Hi, we keep meeting inspection firms and robot builders who want to bolt their own gear onto a ready-made electric base. What they need is a four-wheeled chassis that steers like a car (Ackermann), remote-controlled, for yards, paths and sites. It carries 120 kg on a flat deck no higher than 700 mm. It has to pass a 950 mm gate with the wheels straight, stay under 1850 mm long and weigh no more than 200 kg. The outer front wheel should turn within a 2.5 m radius. I'd like 5 km/h on the level, and it must climb 12 degrees fully loaded. The ground is rough: with one wheel on a 40 mm ridge the other three must stay down, and there should always be 100 mm clear underneath.

Customers also tow small trailers that carry their own weight. Those take a 2 inch ball to SAE J684 with its centre about 550 mm up, and need up to 1400 N of pull. Our chargers are 48 V, and the drive is to be rated at 1650 W. Payloads need 24 V, 48 V and a CAN connection. Electronics to IP54, please, since it lives outdoors. It must stop when its front or rear runs into something, have an emergency stop, hold itself on that slope with the power off, and still let people push it when it's dead.

We expect to sell about 100 a year, and I need parts and labour under 6,500 euros each. How you make it and who supplies it is up to you.

**Design reasoning**

**What the yard asks of it**

1. **Working mass.** My tally of parts is about 192 kg, or 312 with payload. I size for 331, which leaves room for the brakes, edges and sensors still to come. On 12 degrees that is 331 x 9.81 x sin 12 = 675 N, or 176 N m at wheels of 260 mm radius, and about 190 with rolling loss.

2. **Towing is the worst load on the rear.** The ball sits 548 mm up and the wheelbase is 760, so 1400 N shifts 1400 x 548/760 = 1010 N from the front axle to the rear. With the payload centred on the deck, that leaves about 360 N in front at 312 kg, and puts about 1400 N on each rear wheel at 331. For bumps I take three times that, 4200 N.

**Fitting wheels, deck and gate together**

3. **520 mm wheels.** The axle gearbox reaches 104 mm below its axis. A 400 mm wheel would leave 96 mm under it, too little; this one leaves 156. The tyres are bought solid ones, which can't puncture. They weigh 10.5 kg each, which hurts the mass.

4. **Wheels under the shell.** Tyres outside an 810 mm shell would make 1010 mm, too wide for the gate. Under arches, the whole is 822 over its side screws.

5. **760 mm wheelbase.** With the outer wheel at 20 degrees, the tyre's outer face runs on 760/sin 20 + 104 = 2330 mm. The tyres span 1280 mm of length, which leaves room for bumpers and hitch.

6. **Electrics between the wheels.** A tray above the tyres at full travel (565 mm) with the 122 mm battery in it puts the deck at about 694, which leaves only 6 mm for clearance over tyres, battery and leads. Instead a sheet-aluminium tub stands on the frame at 480, and the deck lies at 628. Its sides slope in below 546 mm to clear the steered tyres. The tub is the sealed room, because the arches leave the shell open.

**One motor, one axle**

7. **Rigid rear axle with a differential.** Two motors with independent rear wheels need two gearboxes and two drivers, which the cost aim speaks against. One 48 V, 1650 W motor gives 9.85 N m x 27 x 0.92 = 245 N m rated, against the 190 needed, and 405 peak for towing. It turns the wheels at 58 rpm, or 5.7 km/h.

8. **Parking and stopping.** A spring-applied 20 N m brake on the motor holds 20 x 27 = 540 N m at the wheels. Its hand release springs back when let go, so nobody can leave the robot free on a slope. An electric cylinder works hydraulic discs at the rear: 750 N on a 16 mm piston is 37 bar, about 150 N m a disc.

9. **Half-shafts for the parking brake.** Each may see 270 N m. At the 25 mm waist that is 88 MPa, modest for 42CrMo4. Wheel loads also bend the shaft at its bearing as it turns; fatigue there has to be worked out.

10. **Four trailing links and a lateral rod.** The links sit 50 mm above and below the axle. 540 N m over 100 mm and two sides is 2700 N a link, and thrust brings it to about 3200. They end on a box under the frame, whose walls are 4 mm where its trough is 2.

**Keeping four wheels down**

11. **Double A-arms in front.** A beam pivoted in the middle is cheaper, but gives the payload no springing, and the steering gear would have to ride on it. The arms allow 45 mm up and 25 down. Springs of 54 N/mm act as 18 at the wheel. One wheel on a 40 mm ridge changes each wheel's load by about 120 N; the lightest carries some 380 N with the deck empty.

12. **Rack and pinion steering.** A 200 W servo with a 50:1 gearbox gives 29 N m on an 18 mm pitch radius, 1600 N on the rack. Half of that on a 96 mm lever is 77 N m at each pivot. I estimate a need of 40 to 80 standing still; the 58 N m peak covers the top end. The rack works 36.8 mm each way and meets its stops at 39.

**Hitch**

13. **Ball level with its shank.** A 15 mm bar drops from the shank and carries the ball back up to 548, 8 mm above the shank's axis, so the pull hardly bends the shank. The bar's tongue sees 1400 N x 76 mm = 107 N m, or 48 MPa, and 84 across the ball's hole; S235 yields at 235.

**Making a hundred a year**

- Frame: 25 pieces of 30 x 30 x 2 square tube in S235, sawn and welded. No tooling but jigs.
- Shell, tub, brackets, arm plates: laser-cut, bent where needed, welded, powder coated. Shell and tub are aluminium 5052: the deck and its two beams 3 mm, the hatches 2.5, the rest 2.
- Rims: A356, sand-cast; 400 a year don't repay a die. Tyre seats, bore and bolt seats are milled in one set-up so they run true.
- Knuckles and steering case: milled aluminium. Hubs, shafts and rack guides: turned.
- Rack and pinion: 42CrMo4, the rack's teeth milled and the pinion's hobbed, then induction-hardened and ground.
- Bearing housings: finished after welding, in line with the axle tube.
- Bought: motor, axle gearbox, servo, brake calipers and cylinders, dampers, joints, bearings, tyres, battery, drivers, lamps, safety edges.

**Wiring**

- 48 V runs through an 80 A fuse and a contactor to the drive; a converter makes 24 V.
- The front payload socket has 24 V and CAN, the rear one 48 V. Cables reach them by grommets in the shell.
- Leads leave the tub's floor through split rubber entries. Those to the axle, and its brake hose, hang in loops that follow its travel.
- Everything in the shell joins two keyed plugs, so the shell lifts off once the hitch, the two stays that hold its skirts, and its screws are out.

**Assembly and service**

1. Weld and coat the frame; fit the brake unit, steering gear, front corners and rear axle.
2. Screw down the tub, fit electrics and leads, and bleed the brakes.
3. Lower the dressed shell on, shim its ends, and connect its plugs through the arches.
4. Fit hitch, wheels and hatches.

The battery comes out under the rear hatch: ten screws for the hatch, four for the battery, and its plugs.

**Check against the brief**

- Payload 120 kg: met by axle and springs in calculation: 4200 N, 124 mm outside the damper, put 85 MPa on the axle tube, where S355 bears 355, and payload and full pull take 21 of the rear's 45 mm of travel. The deck is to be tested under load. A third of the payload, spread along one of its beams, bends that by about 2 mm.
- Deck height 700: met, 628, or 639 over the hatch screws, and at most 25 more unladen.
- Gate 950: met, 822 with wheels straight. At full lock the front tyres stand out of the shell by about 100 mm on one side and 80 on the other.
- Length 1850: met, 1661.
- Mass 200 kg: not shown yet; the parts drawn make about 192 by my tally. Shell and tub, with the deck's beams, are 17 kg of aluminium; in steel they would be 36, and the robot 211. The deck is as stiff as 2 mm of steel, the panels and tub about a fifth softer than 1.5 mm of it, and aluminium costs more. That leaves 8 kg for the brakes, edges and sensors still to be added. Front brakes like the rear ones take about 4 of them, so the rest must be added up before release and the finished robot weighed.
- Turning radius 2.5 m: met, 2.33.
- 5 km/h: met, 5.7. Slope of 12 degrees: met, 245 N m against 190.
- 40 mm ridge: met in calculation without a trailer, 120 N against 380. A 700 N pull with the deck empty leaves only about 130 N on each front wheel, too close to count on, so a lower limit for rough ground has to be worked out.
- 100 mm clear: met; 122 under the antenna at full travel.
- Ball: met, 2 inch at 548.
- Pull of 1400 N: met by calculation for short pulls on firm ground only, and to be tested with the payload aboard and centred; further back, it takes load off the front wheels, so the controller then keeps to 700 N until the driver confirms that no trailer is on. Without one the limit goes, as 700 N x 0.26 m = 182 N m and the slope takes 190. Rougher ground may take 140 N instead of 50, and 1540 N x 0.26 m = 400 N m, so the motor is ordered for a peak of 405 at the wheels; 375 would pull only 1300 N there. On easy ground that peak can pull 1510 N, which leaves some 280 N in front. Missed by far with an empty deck: the front wheels would lift near 1060 N, so the controller stops at 700. Will the buyer accept ballast for heavier pulls? The rated 245 N m pulls only about 890 N; how long the motor bears more must come from its maker. And 1400 N needs a grip of 1400/2700 = 0.52, which wet grass may not give: on what ground does the buyer need it?
- 48 V and 1650 W: met. Payload supplies and CAN: met.
- Remote control: a 2.4 GHz receiver is fitted; its range is to be tested, as the antenna hangs under the chassis.
- IP54: to be tested on the closed tub. The drive motor and the steering servo, with their encoders, stand outside it and are ordered to IP54.
- Stop on contact: missed. In front the edge's stop is to be tested; at the rear it fails wherever the hitch touches first, as that stands 157 mm out beyond the safety edge. The edges cover the middle 668 mm of each end, not the corners. A short edge on the tongue's end must cover the hitch, and the long ones must reach round the corners. With the payload's centre 200 mm above the deck, the whole weight sits some 530 mm up. Forwards from 5.7 km/h, the rear tyres then brake with 1050 N at most, even at a grip of 1, and need at least 390 mm to stop it. Down the 12 degrees they have 1030 N, less the slope's 675, and need 1.2 m, so distance sensors must slow it before it can crush anyone. The sensors' places and range, the edges' shape at the corners and a lead that unplugs with the hitch have to be worked out. The model has none of these, nor the front brakes, the payload stop and the release grip named below; all of them hold up its release.
- Emergency stop: met on the level; it cuts the contactor, the motor brake's current and both drivers' torque. Down a wet slope it needs the front brakes named below. The payload sockets stay live, so a stop for payloads that move has to be added.
- Holding on the slope: missed on wet grass, though the brake torque is enough, 540 N m against 176. Nose-down, the lightly loaded rear tyres hold it alone, so wet grip is to be tested. With the weight some 530 mm up, they carry about 1280 N and need a grip of 0.53, which wet grass may not give: the front wheels need brakes too, for stopping there as well as parking. Their discs, calipers on the knuckles, hoses that follow the steering and a hold without power have to be worked out.
- Pushing when dead: missed. The hand release frees the drive only while held, as a latched one would let the robot run away on a slope. But its lever is under the chassis, out of reach of whoever pushes: a grip where people push must free the brakes, those in front too, and its cable's way to the moving axle has to be worked out. Turning the front wheels by hand, against the servo's 50:1 gearbox, is to be tested.
- 6,500 euros: not shown; parts and labour have to be priced before release. The single motor, plain tube, laser-cut sheet and sand-cast rims serve it.

Other weak spots: by my estimate the tub clears the front tyres by only 6 mm, and the upper arm clears the knuckle by 1.5, at full travel and lock. Both need checking on the first build, as does bending of the box walls round the upper link brackets.

design.py (build123d, millimetres) builds the pieces and their assembly, and ends with product, the parts list, where each made piece names the folder of its shop programs. Its other words: bodies: what moves as one, the first standing still; joins: how the copies of a body hold; joints: a tree, each at 0 in the pose drawn; stops: copies that meet at the end of a range; loops: pins that close a linkage; couples: gears, screws, belts and cables; rolls: how it runs on the floor; springs: their two ends; cables: drawn only; order: each copy with the way it comes from, and how far; show: about six seconds of the product at work; along: threaded on before the wire is fixed; slings: cloth or cord fast to two bodies; bends: pressed aside as the other moves; carries: the load of its use; yearly: how many are made in a year; spec: the ratings, loads, sizes and flows of such a product; drives: what moves each axis; tools: tool points with their payload; unit: two parts of one bought reducer or screw. Part 1 of 5:

FILE: design.py
"""Ackermann robot chassis: driven rigid rear axle, steered front wheels on double A-arms, faceted aluminium shell.

x points to the rear and z up; the robot's left side lies at -y. A size named ..._Y is a distance from the middle.
"""
import math
from collections import defaultdict, namedtuple
from contextlib import contextmanager
from functools import cache

from build123d import *


SIDES = (-1, 1)
X, Y, Z = Vector(1, 0, 0), Vector(0, 1, 0), Vector(0, 0, 1)
UP = (Align.CENTER, Align.CENTER, Align.MIN)
DOWN = (Align.CENTER, Align.CENTER, Align.MAX)

# ---- axles and wheels
FRONT_X, REAR_X = -368, 392
WHEEL_R = AXLE_Z = 260
MOUNT_Y = 350  # the face that a rim is bolted to; the wheel's own z counts outward from it
TYRE_BACK, TYRE_FACE, TYRE_SHOULDER = -46, 54, 10
TYRE_HOLES, TYRE_HOLE_D, TYRE_HOLE_R = 19, 38, 210
TREAD_BLOCKS, TREAD_GROOVES, TREAD_PITCH, TREAD_DEPTH = 24, 6, 12, 2
RIM_LIP_R, RIM_MOUTH_R, RIM_RIB_R, RIM_FLANGE = 178, 156, 145, 7
RIM_SEAT_R, RIM_WELL_R = 165, 154  # 13 inch seat
RIM_DISC_R, RIM_DISC_T, RIM_BORE = 76, 15, 64
SPOKES, SPOKE_ANGLE, SLOT_ANGLE = 4, 35, 11.5
WHEEL_PCD, WHEEL_HOLE, WHEEL_PITCH = 120, 13, 1.5  # wheel fixing 4 x 120, M12 x 1.5
CONE_D, CONE_ANGLE = 22, 60  # the seats of wheel nuts and bolts
CONE_DEPTH = (CONE_D - WHEEL_HOLE) / 2 / math.tan(math.radians(CONE_ANGLE / 2))
STUD_KNURL, STUD_L, STUD_FLANGE_T = 12.5, 38, 13
CAP_D, CAP_TOP = 70, 35
CAP_RING, CAP_CORD, CAP_RING_Z, CAP_SQUEEZE, CAP_LEAD = 60, 2, 11, 0.2, 1.5  # the greased O-ring that holds a cap, and its lead-in
FRONT_TURN, REAR_TURN, FRONT_TYRE_TURN, REAR_TYRE_TURN = 29, 7, 90, 92
BUMP, DROOP, ROLL = 45, 25, 5  # wheel travel from the laden height, and axle roll

# ---- shell
SHELL_X, SHELL_Y, DECK_Z, HEM_Z = 717, 405, 628, 277
SHELL_T, DECK_T, SHELL_BEND = 2, 3, 2
SLOPE = 58
EDGE_IN, EDGE_DOWN = 32, 35
CREASE_Z, SKIRT_ANGLE = 363, 15
POST_X, POST_Y = 680, 372
CAP_Y, FOOT_Y = 348, 325
ARCH_R, ARCH_Z = 278, 319
NOTCH_W, NOTCH_H = 90, 35
ROW_Y, ROW_PITCH, ROW_X = 271, 235, 567
FRONT_BEAM_X, REAR_BEAM_X = -143, 167
HATCH_T, HATCH_LAP, FRONT_HATCH_Y, SCREW_SEAL_T = 2.5, 12, 142, 1
GASKET_T, GASKET_GAP, GASKET_INSET, SKIN_T = 2.4, 1.6, 6.5, 1  # an M6 washer under each screw sets the gap: the 3/32 inch foam gives a third
SIDE_ROWS = [(k * ROW_PITCH, s * ROW_Y) for k in range(-2, 3) for s in (-1, 1)]
END_ROW = (-208, 0, 208)
FRONT_BEAM_ROW, REAR_BEAM_ROW = (-88, 88), (-177, 0, 177)
DECK_NUTS = [(x, s * FRONT_HATCH_Y) for x in (-535, -305) for s in (-1, 1)]
FRONT_HATCH_SCREWS = [(-ROW_X, 0), *DECK_NUTS, *[(FRONT_BEAM_X, y) for y in FRONT_BEAM_ROW]]
REAR_HATCH_SCREWS = [*[p for p in SIDE_ROWS if p[0] > 0], *[(ROW_X, y) for y in END_ROW], *[(REAR_BEAM_X, y) for y in REAR_BEAM_ROW]]
DECK_SCREWS = [*[p for p in SIDE_ROWS if p[0] <= 0], *[(-ROW_X, y) for y in END_ROW if y]]
TUB_RIM_SCREWS = [*SIDE_ROWS, *[(e * ROW_X, y) for e in (-1, 1) for y in END_ROW]]
FRONT_HATCH = (-ROW_X, FRONT_BEAM_X, FRONT_HATCH_Y)  # the lines of its screws: from x, to x, y
REAR_HATCH = (REAR_BEAM_X, ROW_X, ROW_Y)
OPENING_INSET = 20
PAYLOAD_HOLES = {20: [(-46, s * 210) for s in (-1, 1)],
                 10: [(x, s * 144) for x in (-122, -70, -41) for s in (-1, 1)],
                 7: [(145, y) for y in (-177, -59, 59, 177)]}
SLOPE_SCREWS = {-1: [(down, s * y) for down, y in ((13, 168), (70, 156)) for s in (-1, 1)],
                1: [(down, s * 128) for down in (13, 70) for s in (-1, 1)]}
SLOPE_MID, STOP_Y, BUTTON_Y, DISPLAY_Y = 42, -218, -246, -300
STOP_D, BUTTON_D, DISPLAY_CUT = 22, 16, (30, 62)
SLOPE_GROMMET_Y, LOW_GROMMET_Y, LOW_GROMMET_Z, GROMMET_HOLE = {-1: 127, 1: -94}, 278, 376, 30
CLIP_HOLES = {-1: [(-315, 387), (-362, 387)],
              1: [(315, 387), (362, 387), *[(s * y, 553) for y in (162, 251, 340) for s in (-1, 1)]]}
LAMP_Z, LAMP_PITCH, LAMP_L, LAMP_W, LENS_L, LENS_W = 452, 119, 132, 32, 93, 14
BUMPER_Z, BUMPER_H, BUMPER_DEPTH, BUMPER_L, BUMPER_ROW, BUMPER_BACK = 334, 26, 35, 744, (-310, -190, 190, 310), 2.5
END_CAP_L, END_SCREW_Y, EDGE_LEAD_Y, EDGE_LEAD_D, EDGE_LEAD_UP = 38, 363, 350, 12, 18  # the lead leaves the edge's end under a cap
EDGE_L = BUMPER_L - 2 * END_CAP_L
DOCK_Z, DOCK_PITCH, DOCK_DEPTH, CONTACT_UP, CONTACT_L, CONTACT_W, CONTACT_T, CONTACT_PITCH = 400, 118, 20, 23, 140, 18, 3, 90
NOSE_SCREW_Y, TAIL_SCREW_Y, STAY_Z = 122, 82, 373
SHIM_T, END_SLOT = 3, (10, 7)  # the shell clears each end of the frame by a pack of shims; upright slots take up the height

# ---- hitch
SHANK, SHANK_WALL, SHANK_FROM, SHANK_TO = 60, 4, 590, 740
DROP_T, DROP_ANGLE, DROP_BEND, TONGUE_Z, TONGUE_END = 15, 15, 24, 464, 909
BALL_X, BALL_Z, BALL_D, BALL_SHANK, BALL_FLATS = 877, 548, 50.8, 25.4, 44  # 2 inch ball to SAE J684

# ---- frame
TUBE, TUBE_WALL, TUBE_R, VENT_D = 30, 2, 4, 4
RAIL_Y, RAIL_Z, RAIL_FROM, RAIL_TO = 135, 465, -505, 712
FRAME_TOP, FRAME_UNDER = RAIL_Z + TUBE / 2, RAIL_Z - TUBE / 2
END_BAR_X = SHELL_X - SHELL_T - SHIM_T - TUBE / 2
NOSE_ANGLE, END_BAR_L = 28, 320
NOSE_RUN = END_BAR_X - TUBE / 2 + RAIL_FROM
NOSE_Z = RAIL_Z - NOSE_RUN * math.tan(math.radians(NOSE_ANGLE))
CROSS_L, OUTRIGGER_L = 2 * RAIL_Y - TUBE, 110
HITCH_BAR_X, CRUSH_D, CRUSH_WALL = (610, END_BAR_X), 20, 3.5
SHANK_Z = FRAME_TOP + TUBE + SHANK / 2
BOX_FROM, BOX_TO, BOX_Y, BOX_Z, BOX_WALL_T, BOX_T = -27, 120, 255, 195, 4, 2
BOX_X = (BOX_FROM + BOX_TO) / 2
SOCKET_Z, SOCKET_PITCH, SOCKET_HOLE, PORT_PITCH, PORT_D = 226, 31, 24, 93, 16
DRAIN_D, DRAINS = 16, [(x, y) for x in (-58, 58) for y in (-232, 60, 232)]
ANTENNA_AT, ANTENNA_D, ANTENNA_H, ANTENNA_STUD = (-45, 0), 48, 28, 12  # under the centre box, below all of the shell
STAY_T, STAY_W, STAY_TOP, STAY_FOOT_Z, STAY_PITCH = 3, 40, 402, 264, 20
PIVOT_Z = BOX_Z + TUBE / 2
POST_L = FRAME_UNDER - PIVOT_Z - TUBE / 2
CLEVIS_T, CLEVIS_PLAY, CLEVIS_REACH, PIVOT_HOLE, PIVOT_W = 4, 0.4, 24, 12.4, 32  # the bolt draws the play shut
GRIP = PIVOT_W + CLEVIS_PLAY + 2 * CLEVIS_T
LOWER_PIVOT_Y = 125
SUB_Y = LOWER_PIVOT_Y - CLEVIS_REACH - TUBE / 2
SUB_REAR_X = BOX_FROM - POST_L - TUBE / 2
SUB_FRONT_X, SHORT_L, SHELF_T = -470, 2 * SUB_Y - TUBE, 6

# ---- tub
TUB_X, TUB_Y, TUB_FLOOR_Y, TUB_KNEE_Z, TUB_T, TUB_LIP = 550, 255, 200, 546, 2, 16
DECK_UNDER, FLOOR_Z = DECK_Z - DECK_T, FRAME_TOP + TUB_T
TUB_TOP = DECK_UNDER - GASKET_GAP
TUB_SCREW_X = (-475, -100, 125, 530)
BEAM_W, BEAM_H, BEAM_T = 28, 18, 3
ENTRY_HOLE, ENTRY_RING, ENTRY_Z = 50, 16, 570
FLOOR_ENTRIES = {"steering": (-150, 0), "box": (BOX_X, -60), "axle": (521, 68)}
CHARGE_LEAD_D = 9  # 2 x 4 mm2 in a sheath
ENTRY_WAYS = {"steering": {2: 7, 3: 5, 4: 4}, "box": {None: 6, 1: 3, 3: CHARGE_LEAD_D},  # place on the ring, or None for the middle,
              "axle": {0: 7, 1: 5, 2: 7, 3: 5, 4: 7}}  # and the lead that passes there
Bulkhead = namedtuple("Bulkhead", "y d")  # a socket in each end of the tub: its place at the rear, turned about at the front, and its thread
HARNESS, PAYLOAD = Bulkhead(-150, 42), Bulkhead(-80, 24)
BULKHEAD_IN, BULKHEAD_OUT, BULKHEAD_FLANGE, BULKHEAD_FLAT, HARNESS_RING, PLUG_OUT = 12, 16, 3, 1, 13, 40

# ---- electrics on the tub's floor: middle, size, screw holes from the middle, and sockets (place, way out, lead's diameter)
Unit = namedtuple("Unit", "middle size holes sockets")
BATTERY = Unit((360, -95), (290, 180, 122), [(x, y) for x in (-155, 155) for y in (-72, 72)],
               {"plus": ((-130, 90, 94), Y, 8), "minus": ((-104, 90, 94), Y, 8), "socket": ((-145, -10, 80), -X, CHARGE_LEAD_D), "dock": ((-145, -55, 80), -X, CHARGE_LEAD_D),
                "bus": ((52, 90, 100), Y, 4)})
FUSE = Unit((243, 64), (50, 80, 34), [(x, 0) for x in (-33, 33)],
            {"plus in": ((-13, -24, 34), Z, 8), "minus in": ((13, -24, 34), Z, 8), "plus out": ((-13, 24, 34), Z, 8), "minus out": ((13, 24, 34), Z, 8), "branch": ((-25, 24, 18), -X, 6),
             "payload": ((-25, -10, 18), -X, 6)})
CONTACTOR = Unit((243, 164), (50, 56, 64), [(x, 14) for x in (-33, 33)],
                 {"in": ((-13, 0, 64), Z, 8), "out": ((13, 0, 64), Z, 8), "coil": ((-25, -8, 44), -X, 4)})
DRIVER = Unit((382, 100), (176, 116, 56), [(x, y) for x in (-50, 50) for y in (-66, 66)],
              {"plus": ((-50, 30, 56), Z, 8), "minus": ((-50, -5, 56), Z, 8), "auxiliary": ((-10, 40, 56), Z, 6), "bus": ((30, 40, 56), Z, 5), "bus on": ((30, -20, 56), Z, 4),
               "U": ((88, -46, 44), X, 7), "V": ((88, -32, 44), X, 7), "W": ((88, -18, 44), X, 7), "encoder": ((88, -32, 26), X, 5)})
CONVERTER = Unit((-255, -15), (110, 74, 32), [(x, 0) for x in (-63, 63)],
                 {"in": ((55, -24, 18), X, 6), "out": ((-35, -12, 32), Z, 5), "payload": ((-35, 18, 32), Z, 5)})
SERVO_DRIVER = Unit((-235, 85), (110, 70, 34), [(x, 0) for x in (-63, 63)],
                    {"supply": ((35, 20, 34), Z, 6), "motor": ((30, -18, 34), Z, 7), "encoder": ((0, -22, 34), Z, 5), "bus": ((-35, 10, 34), Z, 4)})
RECEIVER = Unit((-200, -95), (50, 32, 16), [(x, 0) for x in (-33, 33)], {"bus": ((-10, 0, 16), Z, 3), "antenna": ((12, 0, 16), Z, 3)})
FLOOR_UNITS = (BATTERY, DRIVER, FUSE, CONTACTOR, CONVERTER, SERVO_DRIVER, RECEIVER)
EAR_T, SPREADER_T, SOCKET_H = 3, 4, 5
BOARD_X, BOARD_L, BOARD_W, BOARD_T, STANDOFF_L = -430, 110, 170, 1.6, 10
BOARD_HOLES = [(x, y) for x in (-50, 50) for y in (-80, 0, 80)]
PLUG_X, PLUG_PITCH = 38, 18
REAR_PLUGS = ("rear edge", "rear right lamp", "stop", "receiver", "angle sensor", "brake cylinder", "steering bus", "contactor", "supply")
FRONT_PLUGS = ("rear left lamp", "display", "power button", "front left lamp", "front edge", "front right lamp", "user", "motor brake", "drive bus")
PLUGS = {name: (x, (k - 4) * PLUG_PITCH) for x, row in ((PLUG_X, REAR_PLUGS), (-PLUG_X, FRONT_PLUGS)) for k, name in enumerate(row)}
SADDLE_X, SADDLE_Z, SADDLE_H, SADDLE_OUT = (-330, -60, 100, 280), 583, 70, 20

# ---- rod ends, bushes and dampers
EYE_D, EYE_W, EYE_BALL, EYE_NECK, EYE_SEAT, EYE_SHANK = 32, 12, 24, 15, 32, 54  # M12 rod end with a wide ball
BUSH_D, BUSH_L, BUSH_TUBE_D, SLEEVE_D = 24, 26, 17, 32
LINK_D, LINK_BORE, LINK_THREAD = 20, 10, 28
DAMPER_D, SEAT_D, COLLAR_T, SPRING_FROM, SPRING_END = 38, 58, 5, 39, 34
BUFFER_D, BUFFER_L = 30, 32  # a polyurethane bump stop on each damper's rod takes the last 10 of the way up
FRONT_SPRING = dict(wire=8, outer=56, active_coils=7, preload=15.5)  # 54 N/mm, or 18 at the wheel
REAR_SPRING = dict(wire=7, outer=56, active_coils=9.5, preload=26)  # 22 N/mm: the payload and a full pull on the ball take 21 of the way up
DAMPER_TOP_Z = FRAME_UNDER - CLEVIS_REACH

# ---- front suspension
KINGPIN_Y, LOWER_ARM_T, UPPER_ARM_T, BLOCK, BLOCK_L = 300, 10, 8, 30, 26
LOWER_BALL_Z = PIVOT_Z - LOWER_ARM_T / 2 - BLOCK / 2
KNUCKLE_H = AXLE_Z - LOWER_BALL_Z - PIVOT_W / 2
KNUCKLE_W, KNUCKLE_FROM, KNUCKLE_TO, LEVER_T, LEVER_SCREW = 72, 282, 327, 10, 25
DOWEL_D, DOWEL_L = 10, 14  # hollow dowels round the steering arm's screws
KINGPIN_THREAD, KINGPIN_DRILL = 23, 26
JOINT_BALL, JOINT_D, JOINT_NECK, JOINT_FLANGE_T, JOINT_PILOT, JOINT_PILOT_L = 22, 32, 12, 7, 22, 4  # the ball joint that carries the corner's weight
TAPER, TAPER_D, TAPER_FROM, TAPER_L = 1 / 8, 15, 20, 16  # its stud, from the ball's centre
LUG_FROM, LUG_KNEE, LUG_TO, LUG_T = 232, 258, 316, 25
UPPER_BALL_Z = AXLE_Z + KNUCKLE_H + LEVER_T + PIVOT_W / 2
UPPER_PIVOT_Y, UPPER_PIVOT_Z = LOWER_PIVOT_Y + TUBE, UPPER_BALL_Z + BLOCK / 2 + UPPER_ARM_T / 2
UPPER_SPREAD, ARM_TIP_Y = 66, 260
UPPER_SEAT = 36  # from the upper ball to its block, which clears the knuckle at full bump and lock
STRUT_X, STRUT_SCREW_X, STRUT_SCREW_UP = BOX_FROM - CLEVIS_REACH, (-292, -238), 14
STRUT_FROM, STRUT_W, STRUT_H, STRUT_PLATE_T = -308, 24, 36, 6
FRONT_FOOT = (FRONT_X, 222, PIVOT_Z + LOWER_ARM_T / 2 + CLEVIS_REACH)
FRONT_HEAD = (FRONT_X, RAIL_Y + TUBE, DAMPER_TOP_Z)
FRONT_DAMPER_L, ARM_SWING, UPPER_SWING = math.dist(FRONT_FOOT, FRONT_HEAD), (-8, 14.8), (-9.7, 17.9)
Stroke = namedtuple("Stroke", "bump droop free")  # a damper's way in and out, and its way in until the bump stop is met
STROKES = {"Front": Stroke(26, 14, 16), "Rear": Stroke(BUMP, DROOP, 35)}

# ---- hubs and wheel bearings (bore, outside, width, over the inner ring)
FRONT_BEARING, REAR_BEARING, PINION_BEARING = (25, 52, 37, 33.6), (30, 62, 16, 40), (25, 47, 12, 32)  # a double-row wheel bearing, 6206, 6005
BEARING_END_Y, SPACER_L, CIRCLIP_T = 322, 6, 2
SEAT_FIT = 0.008  # a bearing's seat stands this much over its radius: m5
FRONT_SEAT_D = FRONT_BEARING[1] - 0.04  # P7: the aluminium knuckle still grips its bearing when warm
FRONT_SEAT_Y = BEARING_END_Y - FRONT_BEARING[2]
REAR_SEAT_Y = BEARING_END_Y - REAR_BEARING[2]
HUB_D, HUB_T, HUB_END, HUB_BORE, HUB_WASHER_T = 145, 18, 6, 25, 6
SHAFT_END_Y, THREAD_Y, KEY_Y, KEY_L, KEY_W, KEY_H, KEY_DEPTH = 382, 355, 341, 22, 8, 7, 4  # key to DIN 6885
SPLINE_D, SPLINE_TEETH, SPLINE_MODULE, SPLINE_ANGLE, SPLINE_PLAY = 28, 26, 1, 20, 0.04  # JIS D 2001 28 x 26 x 1 at both ends of a half-shaft
SPLINE_SHIFT = (SPLINE_D - SPLINE_MODULE * (SPLINE_TEETH + 0.4)) / 2
SPLINE_TIP, SPLINE_ROOT, SPLINE_BORE = (SPLINE_D - k * SPLINE_MODULE for k in (0.2, 2.4, 2))
SPLINES, WAIST_D = ((86, 120), (331, THREAD_Y)), 25
SPLINE_FROM, SPLINE_TO = SPLINES[0]
CENTRE_R, CENTRE_DEPTH = 2, 3.5  # centre holes of the shafts
DISC_D, DISC_T, DISC_BORE, DISC_PCD = 220, 3.8, 70, 96

# ---- steering
INNER_LOCK, OUTER_LOCK = 26, 20
LEVER_L, LEVER_OUT, TIE_SPACER = 110, 45, 5  # the spacer keeps the tie rod off the arm at full lock and droop
RACK_X, RACK_Z, RACK_D, RACK_END, RACK_FLAT, RACK_GAPS = -426, 313, 22, 159, 9, 17
MODULE, PINION_TEETH, BACKLASH, PINION_W, STEER = 2, 18, 0.12, 22, 117
RACK_PER_DEGREE = math.pi * MODULE * PINION_TEETH / 360
MESH = MODULE * PINION_TEETH / 2 + RACK_FLAT - MODULE
PINION_Z, PINION_HALF, PINION_BORE = RACK_Z - MESH, 27, 14
CASE_L, CASE_W, CASE_TOP, CASE_FOOT = 64, 76, 52, PINION_Z - PIVOT_Z - TUBE / 2 - SHELF_T
CASE_SCREWS = [(x, y) for x in (-20, 20) for y in (-22, 22)]
GUIDE_END, GUIDE_D, GUIDE_SPIGOT, GUIDE_SPIGOT_L, RACK_BUSH_L = 120, 34, 30, 8, 20  # the guides' ends are the rack's hard stops
GUIDE_FLANGE_D, GUIDE_FLANGE_T, GUIDE_PCD = 54, 8, 44
BREATHER_D, BREATHER_Y = 3, 90  # a hole under each gaiter lets its air pass the bush, along the rack and into the other
SERVO_PCD, SERVO_PILOT, SERVO_RATIO, SENSOR_PITCH = 70, 50, 50, 54  # 60 mm planetary flange
SOCKET_BALL, STUD_SEAT = 18, 30
GAITER_FROM, GAITER_TO, GAITER_CUFF, GAITER_T, GAITER_D, GAITER_FOLDS = 60, 181, 10, 1, 52, 12
MAGNET_D, MAGNET_T, HOLDER_OUT = 6, 2.5, 8  # the holder keeps the magnet 5.5 off the steel
TIE_INNER = (RACK_X, RACK_END + SOCKET_BALL, RACK_Z)
TIE_OUTER = (FRONT_X - LEVER_L, KINGPIN_Y + LEVER_OUT, AXLE_Z + KNUCKLE_H - TIE_SPACER - PIVOT_W / 2)
TIE_ROD_L = math.dist(TIE_INNER, TIE_OUTER) - STUD_SEAT - EYE_SEAT

# ---- rear axle
LINK_X, LINK_Y, LINK_Z = BOX_TO + CLEVIS_REACH, 230, (PIVOT_Z, 2 * AXLE_Z - PIVOT_Z)
LINK_SPAN = REAR_X - LINK_X
LINK_L, LINK_SWING, LINK_TILT = LINK_SPAN - 2 * EYE_SEAT, (-10.3, 5.7), 4
REAR_FOOT, REAR_HEAD = (460, LINK_Y, 206), (460, LINK_Y, DAMPER_TOP_Z)
REAR_DAMPER_L = math.dist(REAR_FOOT, REAR_HEAD)
PANHARD_X, PANHARD_Z, PANHARD_FROM = 510, 324, -RAIL_Y + TUBE / 2 + CLEVIS_REACH
AXLE_TUBE_D, AXLE_TUBE_WALL, AXLE_TUBE_FROM, AXLE_TUBE_TO = 50, 4, 81, 294
AXLE_PLATE_T, FLANGE_Y, FLANGE_D, FLANGE_PCD, HOUSING_FROM, HOUSING_D = 8, 85, 120, 96, 284, 76
CALIPER_BOLTS = [(92, 64), (110, -20)]
GUSSET_T, GUSSET_L, GUSSET_R = 6, 60, 105
LAY_X, INPUT_X, GEARBOX_TILT, DRIVE_RATIO, FINAL_RATIO = 108, 172, 20, 27, 5
MOTOR_D, MOTOR_L, MOTOR_PCD, TEE_AT = 140, 155, 165, (85, 45)
BRAKE_Z, BRAKE_STROKE, CYLINDER_Y, MASTER_Y, FOOT_PITCH = 227, 12, -90, 90, 70

# ---- fasteners: pitch, clearance hole, hole for a clinch nut
PITCH = {3: 0.5, 4: 0.7, 5: 0.8, 6: 1, 8: 1.25, 10: 1.5, 12: 1.75, 16: 2}
CLEAR = {3: 3.2, 4: 4.5, 5: 5.5, 6: 6.6, 8: 9, 10: 11, 12: 13.5}
CLINCH = {3: 4.2, 4: 5.4, 5: 6.4, 6: 8.7}
RIVET_NUT_D = 9


# ======================================================================== sketches and frames
def at(point, z=Z, x=None):
    """The place whose origin is the point, with its z (and x) along the given ways."""
    return Location(Plane(Vector(point), x_dir=x, z_dir=z))


def polar(r, angle):
    return r * math.cos(math.radians(angle)), r * math.sin(math.radians(angle))


def ring_of(diameter, start=45, count=4):
    return [polar(diameter / 2, start + k * 360 / count) for k in range(count)]


def outline(points, plane=Plane.XY):
    """A polygon; a third number rounds that corner."""
    with BuildSketch(plane) as sketch:
        Polygon(*[p[:2] for p in points], align=None)
        for u, v, *radius in points:
            if radius:
                fillet(sketch.vertices().sort_by_distance((u, v, 0))[0], radius[0])
    return sketch.sketch


def half_section(points):
    """The (r, z) outline of a round piece, ready to revolve about z."""
    return outline(points, Plane.XZ)


def bent_section(line, t, r, plane):
    """The section of a bent sheet: one face runs along the line, the metal lies to its left."""
    points = [Vector(*p) for p in line]
    ways = [(b - a).normalized() for a, b in zip(points, points[1:])]
    near, far = [], []
    for p, before, after in zip(points, ways[:1] + ways, ways + ways[-1:]):
        q = p + Z.cross(before + after) * (t / (1 + before.dot(after)))
        turn = before.cross(after).Z
        radii = [[r + t], [r]][::1 if turn > 0 else -1] if abs(turn) > 1e-6 else [[], []]
        near.append((p.X, p.Y, *radii[0]))
        far.append((q.X, q.Y, *radii[1]))
    return outline(near + far[::-1], plane)


def hull_of(circles):
    """The outline that a band takes round circles (x, y, r), given anticlockwise."""
    touch = []
    for (x0, y0, r0), (x1, y1, r1) in zip(circles, circles[1:] + circles[:1]):
        angle = math.degrees(math.atan2(y1 - y0, x1 - x0) - math.acos((r0 - r1) / math.hypot(x1 - x0, y1 - y0)))
        touch += [Vector(x0, y0) + Vector(polar(r0, angle)), Vector(x1, y1) + Vector(polar(r1, angle))]
    with BuildSketch() as sketch:
        Polygon(*touch, align=None)
        for x, y, r in set(circles):
            with Locations((x, y)):
                Circle(r)
    return sketch.sketch


def involute_gear(module, teeth, backlash, pressure=20, plane=Plane.XY):
    """Involute teeth, one of them on +x."""
    pitch_r, angle = module * teeth / 2, math.radians(pressure)
    base_r, root_r, tip_r = pitch_r * math.cos(angle), pitch_r - 1.25 * module, pitch_r + module
    involute = lambda a: math.tan(a) - a
    half = lambda r: math.degrees((math.pi * module / 2 - backlash) / (2 * pitch_r) + involute(angle) - involute(math.acos(min(base_r / r, 1))))
    start = max(base_r, root_r)
    radii = [start + (tip_r - start) * (k / 4) ** 1.5 for k in range(5)]
    with BuildSketch(plane) as sketch:
        with BuildLine():
            for a in (k * 360 / teeth for k in range(teeth)):
                for hand in SIDES:
                    Spline([polar(r, a + hand * half(r)) for r in radii])
                    if root_r < start:
                        Line(polar(root_r, a + hand * half(start)), polar(start, a + hand * half(start)))
                CenterArc((0, 0), tip_r, a - half(tip_r), 2 * half(tip_r))
                CenterArc((0, 0), root_r, a + half(start), 360 / teeth - 2 * half(start))
        make_face()
    return sketch.sketch


def spline_outline(inner, outer, play):
    """The corners round a shaft's spline between two diameters; a negative play gives the hub's."""
    pitch_r, angle = SPLINE_MODULE * SPLINE_TEETH / 2, math.radians(SPLINE_ANGLE)
    thickness = math.pi * SPLINE_MODULE / 2 + 2 * SPLINE_SHIFT * math.tan(angle) - play
    involute = lambda a: math.tan(a) - a
    half = lambda r: math.degrees(thickness / (2 * pitch_r) + involute(angle) - involute(math.acos(pitch_r * math.cos(angle) / r)))
    radii = (inner / 2, (inner + outer) / 4, outer / 2)
    return [polar(r, (k + 0.5) * 360 / SPLINE_TEETH + s * half(r)) for k in range(SPLINE_TEETH) for s in SIDES for r in radii[::-s]]


HUB_SPLINE = spline_outline(SPLINE_BORE, SPLINE_D, -SPLINE_PLAY)


@cache
def tapped(d, thread, drilled, point=True):
    """A blind tapped hole from z = 0 downward."""
    core = round(d - PITCH[d] + 0.01, 1) / 2
    with BuildPart() as hole:
        revolve(half_section([(0, 0), (d / 2, 0), (d / 2, -thread), (core, -thread), (core, -drilled), (0, -drilled - 0.6 * core * point)]), Axis.Z)
    return hole.part


def thread(d, start, end, male=False, pitch=None):
    return {"male": male, "d": d, "pitch": pitch or PITCH[d], "from": list(start), "to": list(end)}


# ======================================================================== shell
def facet_plane(kind, e=0, s=0):
    """The outer face of one of the shell's facets; e is -1 at the front and 1 at the rear, s the side."""
    point, normal = {
        "deck": ((0, 0, DECK_Z), (0, 0, 1)),
        "end": ((SHELL_X, 0, 0), (1, 0, 0)),
        "slope": ((SHELL_X - SLOPE, 0, DECK_Z), (1, 0, 1)),
        "wall": ((0, SHELL_Y, 0), (0, 1, 0)),
        "edge": ((0, SHELL_Y - EDGE_IN, DECK_Z), (0, EDGE_DOWN, EDGE_IN)),
        "skirt": ((0, SHELL_Y, CREASE_Z), (0, *polar(1, -SKIRT_ANGLE))),
        "post": (((SHELL_X + POST_X) / 2, (SHELL_Y + POST_Y) / 2, LAMP_Z), (SHELL_Y - POST_Y, SHELL_X - POST_X, 0)),
        "cap": ((SHELL_X - SLOPE, CAP_Y, DECK_Z), (1, math.sqrt(2), 1)),
        "foot": ((SHELL_X, FOOT_Y, HEM_Z), (1, 1, -math.sqrt(2)))}[kind]
    return Plane((e * point[0], s * point[1], point[2]), z_dir=(e * normal[0], s * normal[1], normal[2]))


@cache
def shell_room():
    """The room inside the shell; the panels lie on its faces and meet in open corner welds."""
    facets = [(kind, e, 0) for kind in ("end", "slope") for e in SIDES] + [(kind, 0, s) for kind in ("wall", "edge", "skirt") for s in SIDES]
    facets += [(kind, e, s) for kind in ("post", "cap", "foot") for e in SIDES for s in SIDES]
    with BuildPart() as room:
        with Locations((0, 0, HEM_Z)):
            Box(2 * SHELL_X, 2 * SHELL_Y, DECK_UNDER - HEM_Z, align=UP)
        for key in facets:
            split(bisect_by=facet_plane(*key).offset(-SHELL_T), keep=Keep.BOTTOM)
    return room.part


def facet(*key):
    normal = facet_plane(*key).z_dir
    return max(shell_room().faces(), key=lambda face: face.normal_at().dot(normal))


def folded_panel(main, flanges, cut_outs):
    """One facet with its neighbours bent from it, less the cut-outs."""
    faces, bends = {key: facet(*key) for key in (main, *flanges)}, []
    a = facet_plane(*main).z_dir
    for key in flanges:
        b = facet_plane(*key).z_dir
        corner = min(facet(*key).vertices(), key=facet(*main).distance_to).center()
        centre, along = corner - (a + b) * (SHELL_BEND / (1 + a.dot(b))), a.cross(b).normalized()
        faces[main] = faces[main].split(Plane(centre, z_dir=a.cross(along)))
        faces[key] = faces[key].split(Plane(centre, z_dir=along.cross(b)))
        bends.append((key, b, centre, along))
    faces = {key: (Sketch(face.faces()) - cut_outs).faces() for key, face in faces.items()}
    solids = [Solid.extrude(face, facet_plane(*key).z_dir * SHELL_T) for key in faces for face in faces[key]]
    for key, b, centre, along in bends:
        spans = [[sorted((v.center() - centre).dot(along) for v in edge.vertices()) for edge in faces[k].edges()
                  if all((edge @ u - centre - n * SHELL_BEND).cross(along).length < 1e-4 for u in (0, 0.5, 1))] for k, n in ((main, a), (key, b))]
        for start, end in ((max(p[0], q[0]), min(p[1], q[1])) for p in spans[0] for q in spans[1]):
            if end > start:
                corners = [centre + along * u + a * (SHELL_BEND + v) for u, v in ((start, 0), (end, 0), (end, SHELL_T), (start, SHELL_T))]
                solids.append(Solid.revolve(Face(Wire.make_polygon(corners)), a.get_angle(b), Axis(centre, along)))
    return solids


def on_slope(e, down, y):
    way = Vector(e, 0, -1).normalized()
    return at(Vector(e * (SHELL_X - SLOPE), y, DECK_Z) + way * down, (e, 0, 1), way)


def on_end(e, y, z):
    return at((e * SHELL_X, y, z), X * e, Z)


def on_post(e, s):
    plane = facet_plane("post", e, s)
    return at(plane.origin, plane.z_dir, Z * e)


def on_corner(kind, e, s):
    """The middle plane of a corner cap or foot; one flat piece serves all four corners, turned over at two."""
    plane = facet_plane(kind, e, s).offset(-SHELL_T / 2)
    level = Vector(-e * abs(plane.z_dir.Y), s * abs(plane.z_dir.X), 0)
    return at(plane.origin, plane.z_dir * (e * s), level)


def opening(hatch):
    """A hatch's middle, and its size between the lines of screws."""
    start, end, y = hatch
    return ((start + end) / 2, 0), end - start, 2 * y


@cache
def make_deck():
    with BuildPart() as deck:
        with BuildSketch():
            add(facet("deck").moved(Pos(0, 0, -DECK_UNDER)))
            for middle, length, width in map(opening, (FRONT_HATCH, REAR_HATCH)):
                with Locations(middle):
                    RectangleRounded(length - 2 * OPENING_INSET, width - 2 * OPENING_INSET, 10, mode=Mode.SUBTRACT)
            screws = [p for p in DECK_SCREWS + FRONT_HATCH_SCREWS + REAR_HATCH_SCREWS if p not in DECK_NUTS]
            for d, spots in {CLEAR[6]: screws, CLINCH[6]: DECK_NUTS, **PAYLOAD_HOLES}.items():
                with Locations(spots):
                    Circle(d / 2, mode=Mode.SUBTRACT)
        extrude(amount=DECK_T)
    return deck.part


def side_panel(s):
    arches = [at((x, 0, ARCH_Z), Y) * Solid.make_cylinder(ARCH_R, 4 * SHELL_Y, Plane.XY.offset(-2 * SHELL_Y)) for x in (FRONT_X, REAR_X)]
    with BuildPart() as panel:
        add(folded_panel(("wall", 0, s), [("edge", 0, s), ("skirt", 0, s)], arches))
        with Locations(at((BOX_X, s * SHELL_Y, STAY_Z), Y * s)):
            Hole(CLEAR[6] / 2, SHELL_T)
    return panel.part


@cache
def make_left_panel():
    return side_panel(-1)


@cache
def make_right_panel():
    with BuildPart() as panel:
        mirror(side_panel(-1), about=Plane.XZ)
    return panel.part


END_SCREWS = {e: [on_end(e, s * y, z) for s in SIDES] for e, y, z in ((-1, NOSE_SCREW_Y, NOSE_Z), (1, TAIL_SCREW_Y, FRAME_TOP + TUBE / 2))}
END_CAP_HOLES = [(d, s * y) for s in SIDES for d, y in ((CLEAR[4], END_SCREW_Y), (EDGE_LEAD_D + 0.5, EDGE_LEAD_Y))]


def end_panel(e, cut_out, holes):
    holes = holes + [(CLINCH[6], on_slope(e, *p)) for p in SLOPE_SCREWS[e]] + [(6, on_end(e, *p)) for p in CLIP_HOLES[e]]
    holes += [(GROMMET_HOLE, on_slope(e, SLOPE_MID, SLOPE_GROMMET_Y[e])), (GROMMET_HOLE, on_end(e, e * LOW_GROMMET_Y, LOW_GROMMET_Z))]
    holes += [(CLINCH[5], on_end(e, y, BUMPER_Z)) for y in BUMPER_ROW] + [(d, on_end(e, y, BUMPER_Z)) for d, y in END_CAP_HOLES]  # bumper fixings and lead
    holes += [(d, on_post(e, s) * Pos(u, 0)) for s in SIDES for d, u in ((CLINCH[4], -LAMP_PITCH / 2), (10, 0), (CLINCH[4], LAMP_PITCH / 2))]
    with BuildPart() as panel:
        add(folded_panel(("end", e, 0), [("slope", e, 0), ("post", e, -1), ("post", e, 1)], [cut_out]))
        for d in sorted({d for d, _ in holes}):
            with Locations([spot for size, spot in holes if size == d]):
                Cylinder(d / 2, 4 * SHELL_T, mode=Mode.SUBTRACT)
        with BuildSketch(*map(Plane, END_SCREWS[e])):
            SlotOverall(*END_SLOT)
        extrude(amount=-SHELL_T, mode=Mode.SUBTRACT)
    return panel.part


@cache
def make_front_panel():
    notch = Solid.make_box(20, NOTCH_W, NOTCH_H + 1, Plane((-SHELL_X - 10, -NOTCH_W / 2, HEM_Z - 1)))
    holes = [(CLINCH[5], on_end(-1, s * DOCK_PITCH / 2, DOCK_Z)) for s in SIDES]
    return end_panel(-1, notch, holes + [(14, on_end(-1, 0, DOCK_Z))])


@cache
def make_rear_panel():
    window = Solid.make_box(20, SHANK + 3, SHANK + 5, Plane((SHELL_X - 10, -SHANK / 2 - 1.5, SHANK_Z - SHANK / 2 - 1.5)))
    holes = [(STOP_D + 0.3, on_slope(1, SLOPE_MID, STOP_Y)), (BUTTON_D + 0.3, on_slope(1, SLOPE_MID, BUTTON_Y))]
    with BuildPart() as panel:
        add(end_panel(1, window, holes))
        with Locations(on_slope(1, SLOPE_MID, DISPLAY_Y)):
            Box(*DISPLAY_CUT, 4 * SHELL_T, mode=Mode.SUBTRACT)
    return panel.part


def corner_plate(kind):
    with BuildPart() as plate:
        extrude(on_corner(kind, 1, 1).inverse() * facet(kind, 1, 1), SHELL_T, dir=Z)
    return plate.part


@cache
def make_corner_cap():
    return corner_plate("cap")


@cache
def make_corner_foot():
    return corner_plate("foot")


def hatch_plate(hatch, screws):
    (x, _), length, width = opening(hatch)
    with BuildPart() as plate:
        with BuildSketch():
            RectangleRounded(length + 2 * HATCH_LAP, width + 2 * HATCH_LAP, 3)
            with Locations([(u - x, v) for u, v in screws]):
                Circle(CLEAR[6] / 2, mode=Mode.SUBTRACT)
        extrude(amount=HATCH_T)
    return plate.part


def gasket(lines, screws, strip):
    """An unbroken foam frame inside the lines of screws, with an ear at each that holds its stop washer."""
    (x, _), length, width = opening(lines)
    with BuildPart() as frame:
        with BuildSketch():
            RectangleRounded(length - 2 * GASKET_INSET, width - 2 * GASKET_INSET, strip + 2)
            RectangleRounded(length - 2 * (GASKET_INSET + strip), width - 2 * (GASKET_INSET + strip), 2, mode=Mode.SUBTRACT)
            with Locations([(u - x, v) for u, v in screws]):
                Circle(10)
                Circle(5.8, mode=Mode.SUBTRACT)
        extrude(amount=GASKET_T)
    return frame.part


@cache
def make_front_hatch():
    return hatch_plate(FRONT_HATCH, FRONT_HATCH_SCREWS)


@cache
def make_rear_hatch():
    return hatch_plate(REAR_HATCH, REAR_HATCH_SCREWS)


@cache
def make_front_gasket():
    return gasket(FRONT_HATCH, FRONT_HATCH_SCREWS, 10)


@cache
def make_rear_gasket():
    return gasket(REAR_HATCH, REAR_HATCH_SCREWS, 10)


@cache
def make_tub_gasket():
    return gasket((-ROW_X, ROW_X, ROW_Y), TUB_RIM_SCREWS, 7.5)


SEAL_FROM, SEAL_TO, SEAL_Y = FRONT_BEAM_X + BEAM_W / 2 - 1.5, REAR_BEAM_X - BEAM_W / 2 + 1.5, 230


@cache
def make_deck_seal():
    """A skin under the payload holes, pierced where a hole is used."""
    with BuildPart() as seal:
        extrude(outline([(x, y, 5) for x, y in ((SEAL_FROM, -SEAL_Y), (SEAL_TO, -SEAL_Y), (SEAL_TO, SEAL_Y), (SEAL_FROM, SEAL_Y))]), SKIN_T)
    return seal.part


BUMPER_SECTION = [(s * u, v, 0.5) for s in SIDES for u, v in
                  [(BUMPER_H / 2, 0), (BUMPER_H / 2, 9), (7, 9), (7, 7), (11, 7), (11, BUMPER_BACK)][::s]]
BUMPER_SECTION = BUMPER_SECTION[6:] + BUMPER_SECTION[:6]
BUMPER_HOLES = [(CLEAR[5], y) for y in BUMPER_ROW] + END_CAP_HOLES


@cache
def make_bumper_rail():
    with BuildPart() as rail:
        extrude(outline(BUMPER_SECTION, Plane.XZ), BUMPER_L / 2, both=True)
        for d, y in BUMPER_HOLES:
            with Locations((0, y, BUMPER_BACK)):
                Hole(d / 2)
    return rail.part


@cache
def make_safety_edge():
    half = [(0, 6), (5.5, 6), (5.5, 3), (10.8, 3), (10.8, 7), (7, 7), (7, 9), (BUMPER_H / 2, 9), (BUMPER_H / 2, BUMPER_DEPTH, 1.5)]
    with BuildPart() as edge:
        extrude(outline(half[1:] + [(-u, *rest) for u, *rest in half[:0:-1]], Plane.XZ), EDGE_L / 2, both=True)
        with Locations((0, 0, 23)):
            Box(18, EDGE_L - 8, 16, mode=Mode.SUBTRACT)  # contact chamber
    return edge.part


@cache
def make_end_cap():
    """It shuts the rail and covers the edge's lead, which goes down its spigot into the shell; the origin is the rail's."""
    half = [(6.8, BUMPER_BACK), (6.8, 9), (BUMPER_H / 2, 9), (BUMPER_H / 2, BUMPER_DEPTH, 1.5)]
    with BuildPart() as cap:
        extrude(outline(half + [(-u, *rest) for u, *rest in half[::-1]], Plane.XZ.offset(-EDGE_L / 2)), END_CAP_L, dir=Y)
        with Locations((0, EDGE_LEAD_Y, BUMPER_BACK)):
            Cylinder(EDGE_LEAD_D / 2, BUMPER_BACK + SHELL_T + 1.5, align=DOWN)
        with Locations((0, EDGE_LEAD_Y, EDGE_LEAD_UP + 5)):
            Cylinder(EDGE_LEAD_D / 2 - 1.5, BUMPER_DEPTH, align=DOWN, mode=Mode.SUBTRACT)
            Box(EDGE_LEAD_D - 3, END_CAP_L, EDGE_LEAD_UP + 5 - BUMPER_BACK, align=(Align.CENTER, Align.MAX, Align.MAX), mode=Mode.SUBTRACT)
        with Locations(at((0, END_SCREW_Y, BUMPER_BACK), -Z)):
            Hole(2, 12)
    return cap.part


@cache
def make_shim():
    """A slotted pack, made up to the gap that is found; its slot opens toward +x."""
    with BuildPart() as shim:
        with BuildSketch():
            RectangleRounded(22, 25, 2)
            with Locations((10, 0)):
                SlotCenterToCenter(20, 7, mode=Mode.SUBTRACT)
        extrude(amount=-SHIM_T)
    return shim.part


@cache
def make_lamp():
    with BuildPart() as lamp:
        with BuildSketch():
            RectangleRounded(LAMP_L, LAMP_W, 9)
        extrude(amount=5)
        with BuildSketch(Plane.XY.offset(5)):
            SlotOverall(LENS_L + 16, LENS_W + 9)
        extrude(amount=5)
        fillet(lamp.edges().group_by(Axis.Z)[-1], 3)
        with Locations([(s * LAMP_PITCH / 2, 0, 5) for s in SIDES]):
            CounterBoreHole(CLEAR[4] / 2, 4, 2.5)
    return lamp.part


@cache
def make_lens():
    with BuildPart() as lens:
        extrude(outline([(0, -LENS_W / 2), (LENS_L / 2, -LENS_W / 2, 3), (LENS_L / 2, LENS_W / 2, 3), (0, LENS_W / 2)]), 2)
    return lens.part


CONTACT_SCREWS = [(u * CONTACT_UP, s * CONTACT_PITCH / 2) for u in SIDES for s in SIDES]


@cache
def make_dock():
    with BuildPart() as dock:
        for height, size, corner in ((0, (84, 200), 6), (DOCK_DEPTH, (80, 162), 4)):
            with BuildSketch(Plane.XY.offset(height)) as section:
                Rectangle(*size)
                chamfer(section.vertices(), corner)
        loft()
        with Locations((0, 0, DOCK_DEPTH)):
            Box(3, 200, 4, mode=Mode.SUBTRACT)
        with Locations([(0, s * DOCK_PITCH / 2, DOCK_DEPTH) for s in SIDES]):
            CounterBoreHole(CLEAR[5] / 2, 6, DOCK_DEPTH - 5)
        with Locations([(u * CONTACT_UP, 0, DOCK_DEPTH) for u in SIDES]):
            Box(CONTACT_W + 0.4, CONTACT_L + 0.4, CONTACT_T, mode=Mode.SUBTRACT)
        with Locations([(*p, DOCK_DEPTH) for p in CONTACT_SCREWS]):
            Hole(1.5, 10)
    return dock.part


@cache
def make_dock_contact():
    with BuildPart() as contact:
        Box(CONTACT_W, CONTACT_L, CONTACT_T)
        with Locations([(0, s * CONTACT_PITCH / 2, CONTACT_T / 2) for s in SIDES]):
            CounterSinkHole(CLEAR[3] / 2, 3.36, counter_sink_angle=90)
    return contact.part


@cache
def make_grommet():
    r = GROMMET_HOLE / 2
    with BuildPart() as grommet:
        revolve(half_section([(11, -5, 1), (r + 2, -5, 1), (r + 2, -SHELL_T), (r, -SHELL_T), (r, 0), (r + 5, 0), (r + 5, 5, 3), (11, 5, 2)]), Axis.Z)
    return grommet.part


@cache
def make_stop_switch():
    with BuildPart() as switch:
        revolve(half_section([(0, -45), (10, -45), (10, -14), (STOP_D / 2, -14), (STOP_D / 2, 0), (14, 0), (14, 5), (13, 6), (11, 6), (11, 7), (12, 7), (12, 12), (0, 12)]), Axis.Z)
    return switch.part


@cache
def make_stop_head():
    with BuildPart() as head:
        revolve(half_section([(0, 12), (11, 12), (14, 14), (14, 18), (15, 18.5), (15, 23.5, 2), (9.5, 24), (9.5, 23), (7.5, 23), (7.5, 24), (0, 24)]), Axis.Z)
    return head.part


@cache
def make_power_button():
    with BuildPart() as button:
        revolve(half_section([(0, -30), (7, -30), (7, -14), (BUTTON_D / 2, -14), (BUTTON_D / 2, 0), (10, 0), (10, 1.5), (8, 3), (6.5, 3), (6.5, 2), (6, 2), (6, 3.5), (0, 3.5)]), Axis.Z)
    return button.part


@cache
def panel_nut(d):
    with BuildPart() as nut:
        with BuildSketch():
            RegularPolygon(d / 2 + 2, 6, major_radius=False)
            Circle(d / 2, mode=Mode.SUBTRACT)
        extrude(amount=4)
    return nut.part


@cache
def make_display():
    w, length = DISPLAY_CUT
    with BuildPart() as display:
        Box(w + 6, length + 6, 2.5, align=UP)
        Box(w - 0.4, length - 0.4, 20, align=DOWN)
        for s in SIDES:  # snap arms
            extrude(outline([(s * (length / 2 - 0.2), -SHELL_T), (s * (length / 2 + 0.6), -SHELL_T), (s * (length / 2 - 0.2), -8)], Plane.YZ), 5, both=True)
            with Locations((0, s * (length / 2 - 2.2), 0)):
                Box(w, 1.6, 20, align=DOWN, mode=Mode.SUBTRACT)
        with Locations((0, 0, 2.5)):
            Box(w - 6, length - 14, 1, align=DOWN, mode=Mode.SUBTRACT)
    return display.part


@cache
def make_display_glass():
    with BuildPart() as glass:
        Box(DISPLAY_CUT[0] - 6, DISPLAY_CUT[1] - 14, 0.8, align=UP)
    return glass.part


# ======================================================================== hitch
SHANK_L = SHANK_TO - SHANK_FROM
STRIP_W, STRIP_T, STRIP_L = 40, 15, 130


@cache
def make_hitch_shank():
    with BuildPart() as shank:
        with BuildSketch(Plane.YZ):
            RectangleRounded(SHANK, SHANK, 1.5 * SHANK_WALL)
            RectangleRounded(SHANK - 2 * SHANK_WALL, SHANK - 2 * SHANK_WALL, SHANK_WALL / 2, mode=Mode.SUBTRACT)
        extrude(amount=SHANK_L + SHANK / 2)
        split(bisect_by=Plane((SHANK_L, 0, 0), z_dir=X.rotate(Axis.Y, -DROP_ANGLE)), keep=Keep.BOTTOM)
        with Locations([at((x - SHANK_FROM, 0, -SHANK / 2), -Z) for x in HITCH_BAR_X]):
            Hole(CLEAR[12] / 2, SHANK_WALL)
    return shank.part


@cache
def make_nut_strip():
    with BuildPart() as strip:
        Box(STRIP_L, STRIP_W, STRIP_T, align=(Align.MIN, Align.CENTER, Align.MIN))
        with Locations([(x - SHANK_FROM, 0, STRIP_T) for x in HITCH_BAR_X]):
            Hole(6)
    return strip.part

@cache
def make_drop_bar():
    """Its origin lies under the ball."""
    lean, rise = math.tan(math.radians(DROP_ANGLE)), SHANK_Z - TONGUE_Z
    knee, top, end = SHANK_TO - BALL_X + rise * lean, rise + SHANK / 2 + 3, TONGUE_END - BALL_X
    with BuildPart() as bar:
        extrude(bent_section([(knee - top * lean, top), (knee, 0), (end, 0)], DROP_T, DROP_BEND, Plane.XZ), SHANK / 2, both=True)
        fillet(bar.edges().filter_by(Axis.Z).group_by(Axis.X)[-1], 20)
        with Locations((0, 0, DROP_T)):
            Hole(13)
    return bar.part


@cache
def make_tow_ball():
    centre = BALL_Z - TONGUE_Z - DROP_T
    with BuildPart() as ball:
        add(hexagon(BALL_FLATS, 12), rotation=(0, 0, 30))
        revolve(half_section([(0, -50), (BALL_SHANK / 2 - 1, -50), (BALL_SHANK / 2, -49), (BALL_SHANK / 2, 12), (BALL_FLATS / 2 - 0.5, 12), (12, 28, 30), (12, centre), (0, centre)]), Axis.Z)
        with Locations((0, 0, centre)):
            Sphere(BALL_D / 2)
        split(bisect_by=Plane.XY.offset(centre + BALL_D / 2 - 1.5), keep=Keep.BOTTOM)
    return ball.part


@cache
def make_ball_washer():
    with BuildPart() as washer:
        add(ring(26, 44, 7))
        with Locations((0, 22, 0)):
            Box(2, 22, 20, mode=Mode.SUBTRACT)  # its split
    return washer.part


@cache
def make_ball_nut():
    return hexagon(BALL_FLATS, 27, BALL_SHANK)


# ======================================================================== wheels
TYRE_STRETCH = 2.5  # the tyre's bore lies this much inside its seat
RIM_BACK, RIM_FACE = TYRE_BACK + RIM_FLANGE, TYRE_FACE - RIM_FLANGE
RIM_WELL = (-14, 15)  # between the tyre's two seats
RIM_OUTSIDE = [(RIM_LIP_R, TYRE_BACK), (RIM_LIP_R, RIM_BACK), (RIM_SEAT_R, RIM_BACK), (RIM_SEAT_R, RIM_WELL[0]), (RIM_WELL_R, -2, 8),
               (RIM_WELL_R, 10, 4), (RIM_SEAT_R, RIM_WELL[1]), (RIM_SEAT_R, RIM_FACE), (RIM_LIP_R, RIM_FACE), (RIM_LIP_R, TYRE_FACE)]
RIM_INSIDE = [(RIM_MOUTH_R, TYRE_FACE - 4), (RIM_MOUTH_R, 21, 3), (RIM_RIB_R, 18, 4), (RIM_RIB_R, -5, 8), (RIM_MOUTH_R, -17, 8), (RIM_MOUTH_R + 1, TYRE_BACK, 3)]
SPOKE_TOP = [(RIM_MOUTH_R, TYRE_FACE - 4), (116, 37), (RIM_DISC_R - 1, RIM_DISC_T + 4)]
SPOKE_UNDER = [(RIM_DISC_R - 1, 3), (116, 24), (RIM_MOUTH_R + 3, 37)]


def spoke_slots():
    with BuildSketch() as slots:
        for k in range(SPOKES):
            for middle in (45 + k * 360 / SPOKES + s * SLOT_ANGLE for s in SIDES):
                Polygon(*[polar(r, middle + a) for r, a in ((93, -2), (136, -2), (136, 2), (93, 2))], align=None)
    return slots.sketch


@cache
def rim_casting():
    with BuildPart() as rim:
        revolve(half_section(RIM_OUTSIDE + RIM_INSIDE), Axis.Z)
        Cylinder(RIM_DISC_R, RIM_DISC_T, align=UP)
        for k in range(SPOKES):
            with BuildSketch(Plane.XZ.rotated((0, 0, 45 - SPOKE_ANGLE / 2 + k * 360 / SPOKES))):
                with BuildLine():
                    ThreePointArc(*SPOKE_TOP)
                    Line(SPOKE_TOP[-1], SPOKE_UNDER[0])
                    ThreePointArc(*SPOKE_UNDER)
                    Line(SPOKE_UNDER[-1], SPOKE_TOP[0])
                make_face()
            revolve(axis=Axis.Z, revolution_arc=SPOKE_ANGLE)
        extrude(spoke_slots(), TYRE_FACE, mode=Mode.SUBTRACT)
    return rim.part


@cache
def make_rim():
    with BuildPart() as rim:
        add(rim_casting())
        with Locations((0, 0, RIM_DISC_T)):
            CounterSinkHole(RIM_BORE / 2, RIM_BORE / 2 + CAP_LEAD * math.tan(math.radians(CONE_ANGLE / 2)), counter_sink_angle=CONE_ANGLE)
            with Locations(ring_of(WHEEL_PCD, 0)):
                CounterSinkHole(WHEEL_HOLE / 2, CONE_D / 2, counter_sink_angle=CONE_ANGLE)
    return rim.part


@cache
def make_tyre():
    bead, side, middle = RIM_SEAT_R - TYRE_STRETCH, RIM_LIP_R + 0.2, (TYRE_BACK + TYRE_FACE) / 2
    section = [(bead, RIM_BACK, 4), (side, RIM_BACK), (side, TYRE_BACK), (WHEEL_R, TYRE_BACK, TYRE_SHOULDER),
               (WHEEL_R, TYRE_FACE, TYRE_SHOULDER), (side, TYRE_FACE), (side, RIM_FACE), (bead, RIM_FACE, 4)]
    with BuildPart() as block:  # one block of the tread: grooves along it, sipes across
        with BuildSketch(Plane.XZ):
            with Locations((WHEEL_R, middle)), GridLocations(1, TREAD_PITCH, 1, TREAD_GROOVES):
                Rectangle(2 * TREAD_DEPTH, 2.5)
        revolve(axis=Axis.Z, revolution_arc=360 / TREAD_BLOCKS - 2)
        for angle, rows in ((4, (-2, 0, 2)), (9, (-1, 1))):
            with Locations(Rot(0, 0, angle)), Locations([(WHEEL_R, 0, middle + k * TREAD_PITCH) for k in rows]):
                Box(2 * TREAD_DEPTH - 1, 2.5, TREAD_PITCH - 5)
    with BuildPart() as tyre:
        revolve(half_section(section), Axis.Z)
        with BuildSketch(Plane.XY.offset(TYRE_BACK)):
            with PolarLocations(TYRE_HOLE_R, TYRE_HOLES):
                Circle(TYRE_HOLE_D / 2)
            with PolarLocations(TYRE_HOLE_R + 2, TYRE_HOLES, 180 / TYRE_HOLES):
                for s in SIDES:
                    Polygon((s * 8, -2.5), (s * 18, -5), (s * 18, 5), (s * 8, 2.5), align=None)
        extrude(amount=TYRE_FACE - TYRE_BACK, mode=Mode.SUBTRACT)
        with PolarLocations(0, TREAD_BLOCKS):
            add(block.part, mode=Mode.SUBTRACT)
    return tyre.part


CAP_OUTSIDE = [(RIM_BORE / 2 - 0.7, 7), (RIM_BORE / 2 - 0.2, 7.5), (RIM_BORE / 2 - 0.2, RIM_DISC_T), (CAP_D / 2 - 1, RIM_DISC_T),
               (CAP_D / 2 - 1, RIM_DISC_T + 1), (CAP_D / 2, RIM_DISC_T + 1), (CAP_D / 2, CAP_TOP - 1), (CAP_D / 2 - 1, CAP_TOP)]  # a blade lifts it by the step under its rim
CAP_INSIDE = [(27, 7), (27, CAP_TOP - 2)]
CAP_GROOVE_R, CAP_GROOVE_W = RIM_BORE / 2 - CAP_CORD + CAP_SQUEEZE, 2.5


@cache
def make_centre_cap():
    with BuildPart() as cap:
        revolve(half_section(CAP_OUTSIDE + [(0, CAP_TOP), (0, CAP_TOP - 2)] + CAP_INSIDE[::-1]), Axis.Z)
        add(ring(2 * CAP_GROOVE_R, CAP_D, CAP_GROOVE_W, CAP_RING_Z - CAP_GROOVE_W / 2), mode=Mode.SUBTRACT)
    return cap.part


@cache
def make_cap_ring():
    with BuildPart() as o_ring:
        Torus((CAP_RING + CAP_CORD) / 2, CAP_CORD / 2)
    return o_ring.part


HUB_NOSE, DRIVE_NOSE = BEARING_END_Y + SPACER_L - MOUNT_Y, BEARING_END_Y - MOUNT_Y
HUB_BACK = [(16, HUB_NOSE), (17, HUB_NOSE + 1), (28, HUB_NOSE + 1), (36, -STUD_FLANGE_T), (HUB_D / 2 - 1, -STUD_FLANGE_T), (HUB_D / 2, 1 - STUD_FLANGE_T)]
DRIVE_BACK = [(18.5, DRIVE_NOSE), (19, DRIVE_NOSE + 0.5), (19, HUB_NOSE + 1), (DISC_BORE / 2 - 0.6, HUB_NOSE + 1), (DISC_BORE / 2 - 0.1, HUB_NOSE + 1.5),
              (DISC_BORE / 2 - 0.1, -HUB_T), (HUB_D / 2 - 1, -HUB_T), (HUB_D / 2, 1 - HUB_T)]
HUB_FRONT = [(HUB_D / 2, -1), (HUB_D / 2 - 1, 0), (RIM_BORE / 2 - 0.05, 0), (RIM_BORE / 2 - 0.05, HUB_END - 1), (RIM_BORE / 2 - 1, HUB_END)]
HUB_INSIDE = [(HUB_BORE / 2 + 0.5, HUB_END), (HUB_BORE / 2, HUB_END - 0.5), (HUB_BORE / 2, HUB_NOSE + 0.5), (HUB_BORE / 2 + 0.5, HUB_NOSE)]
DRIVE_INSIDE = [(SPLINE_D / 2 + 0.5, HUB_END), (SPLINE_BORE / 2, HUB_END - 1.5), (SPLINE_BORE / 2, DRIVE_NOSE + 1.5), (SPLINE_D / 2 + 0.5, DRIVE_NOSE)]
KEYWAY_TO = HUB_BORE / 2 + KEY_H - KEY_DEPTH + 0.3


@cache
def make_hub():
    """A front hub; the wheel studs are pressed in from behind."""
    with BuildPart() as hub:
        revolve(half_section(HUB_BACK + HUB_FRONT + HUB_INSIDE), Axis.Z)
        Box(KEYWAY_TO, KEY_W, 100, align=(Align.MIN, Align.CENTER, Align.CENTER), mode=Mode.SUBTRACT)
        with Locations(ring_of(WHEEL_PCD, 0)):
            Hole(STUD_KNURL / 2)
    return hub.part
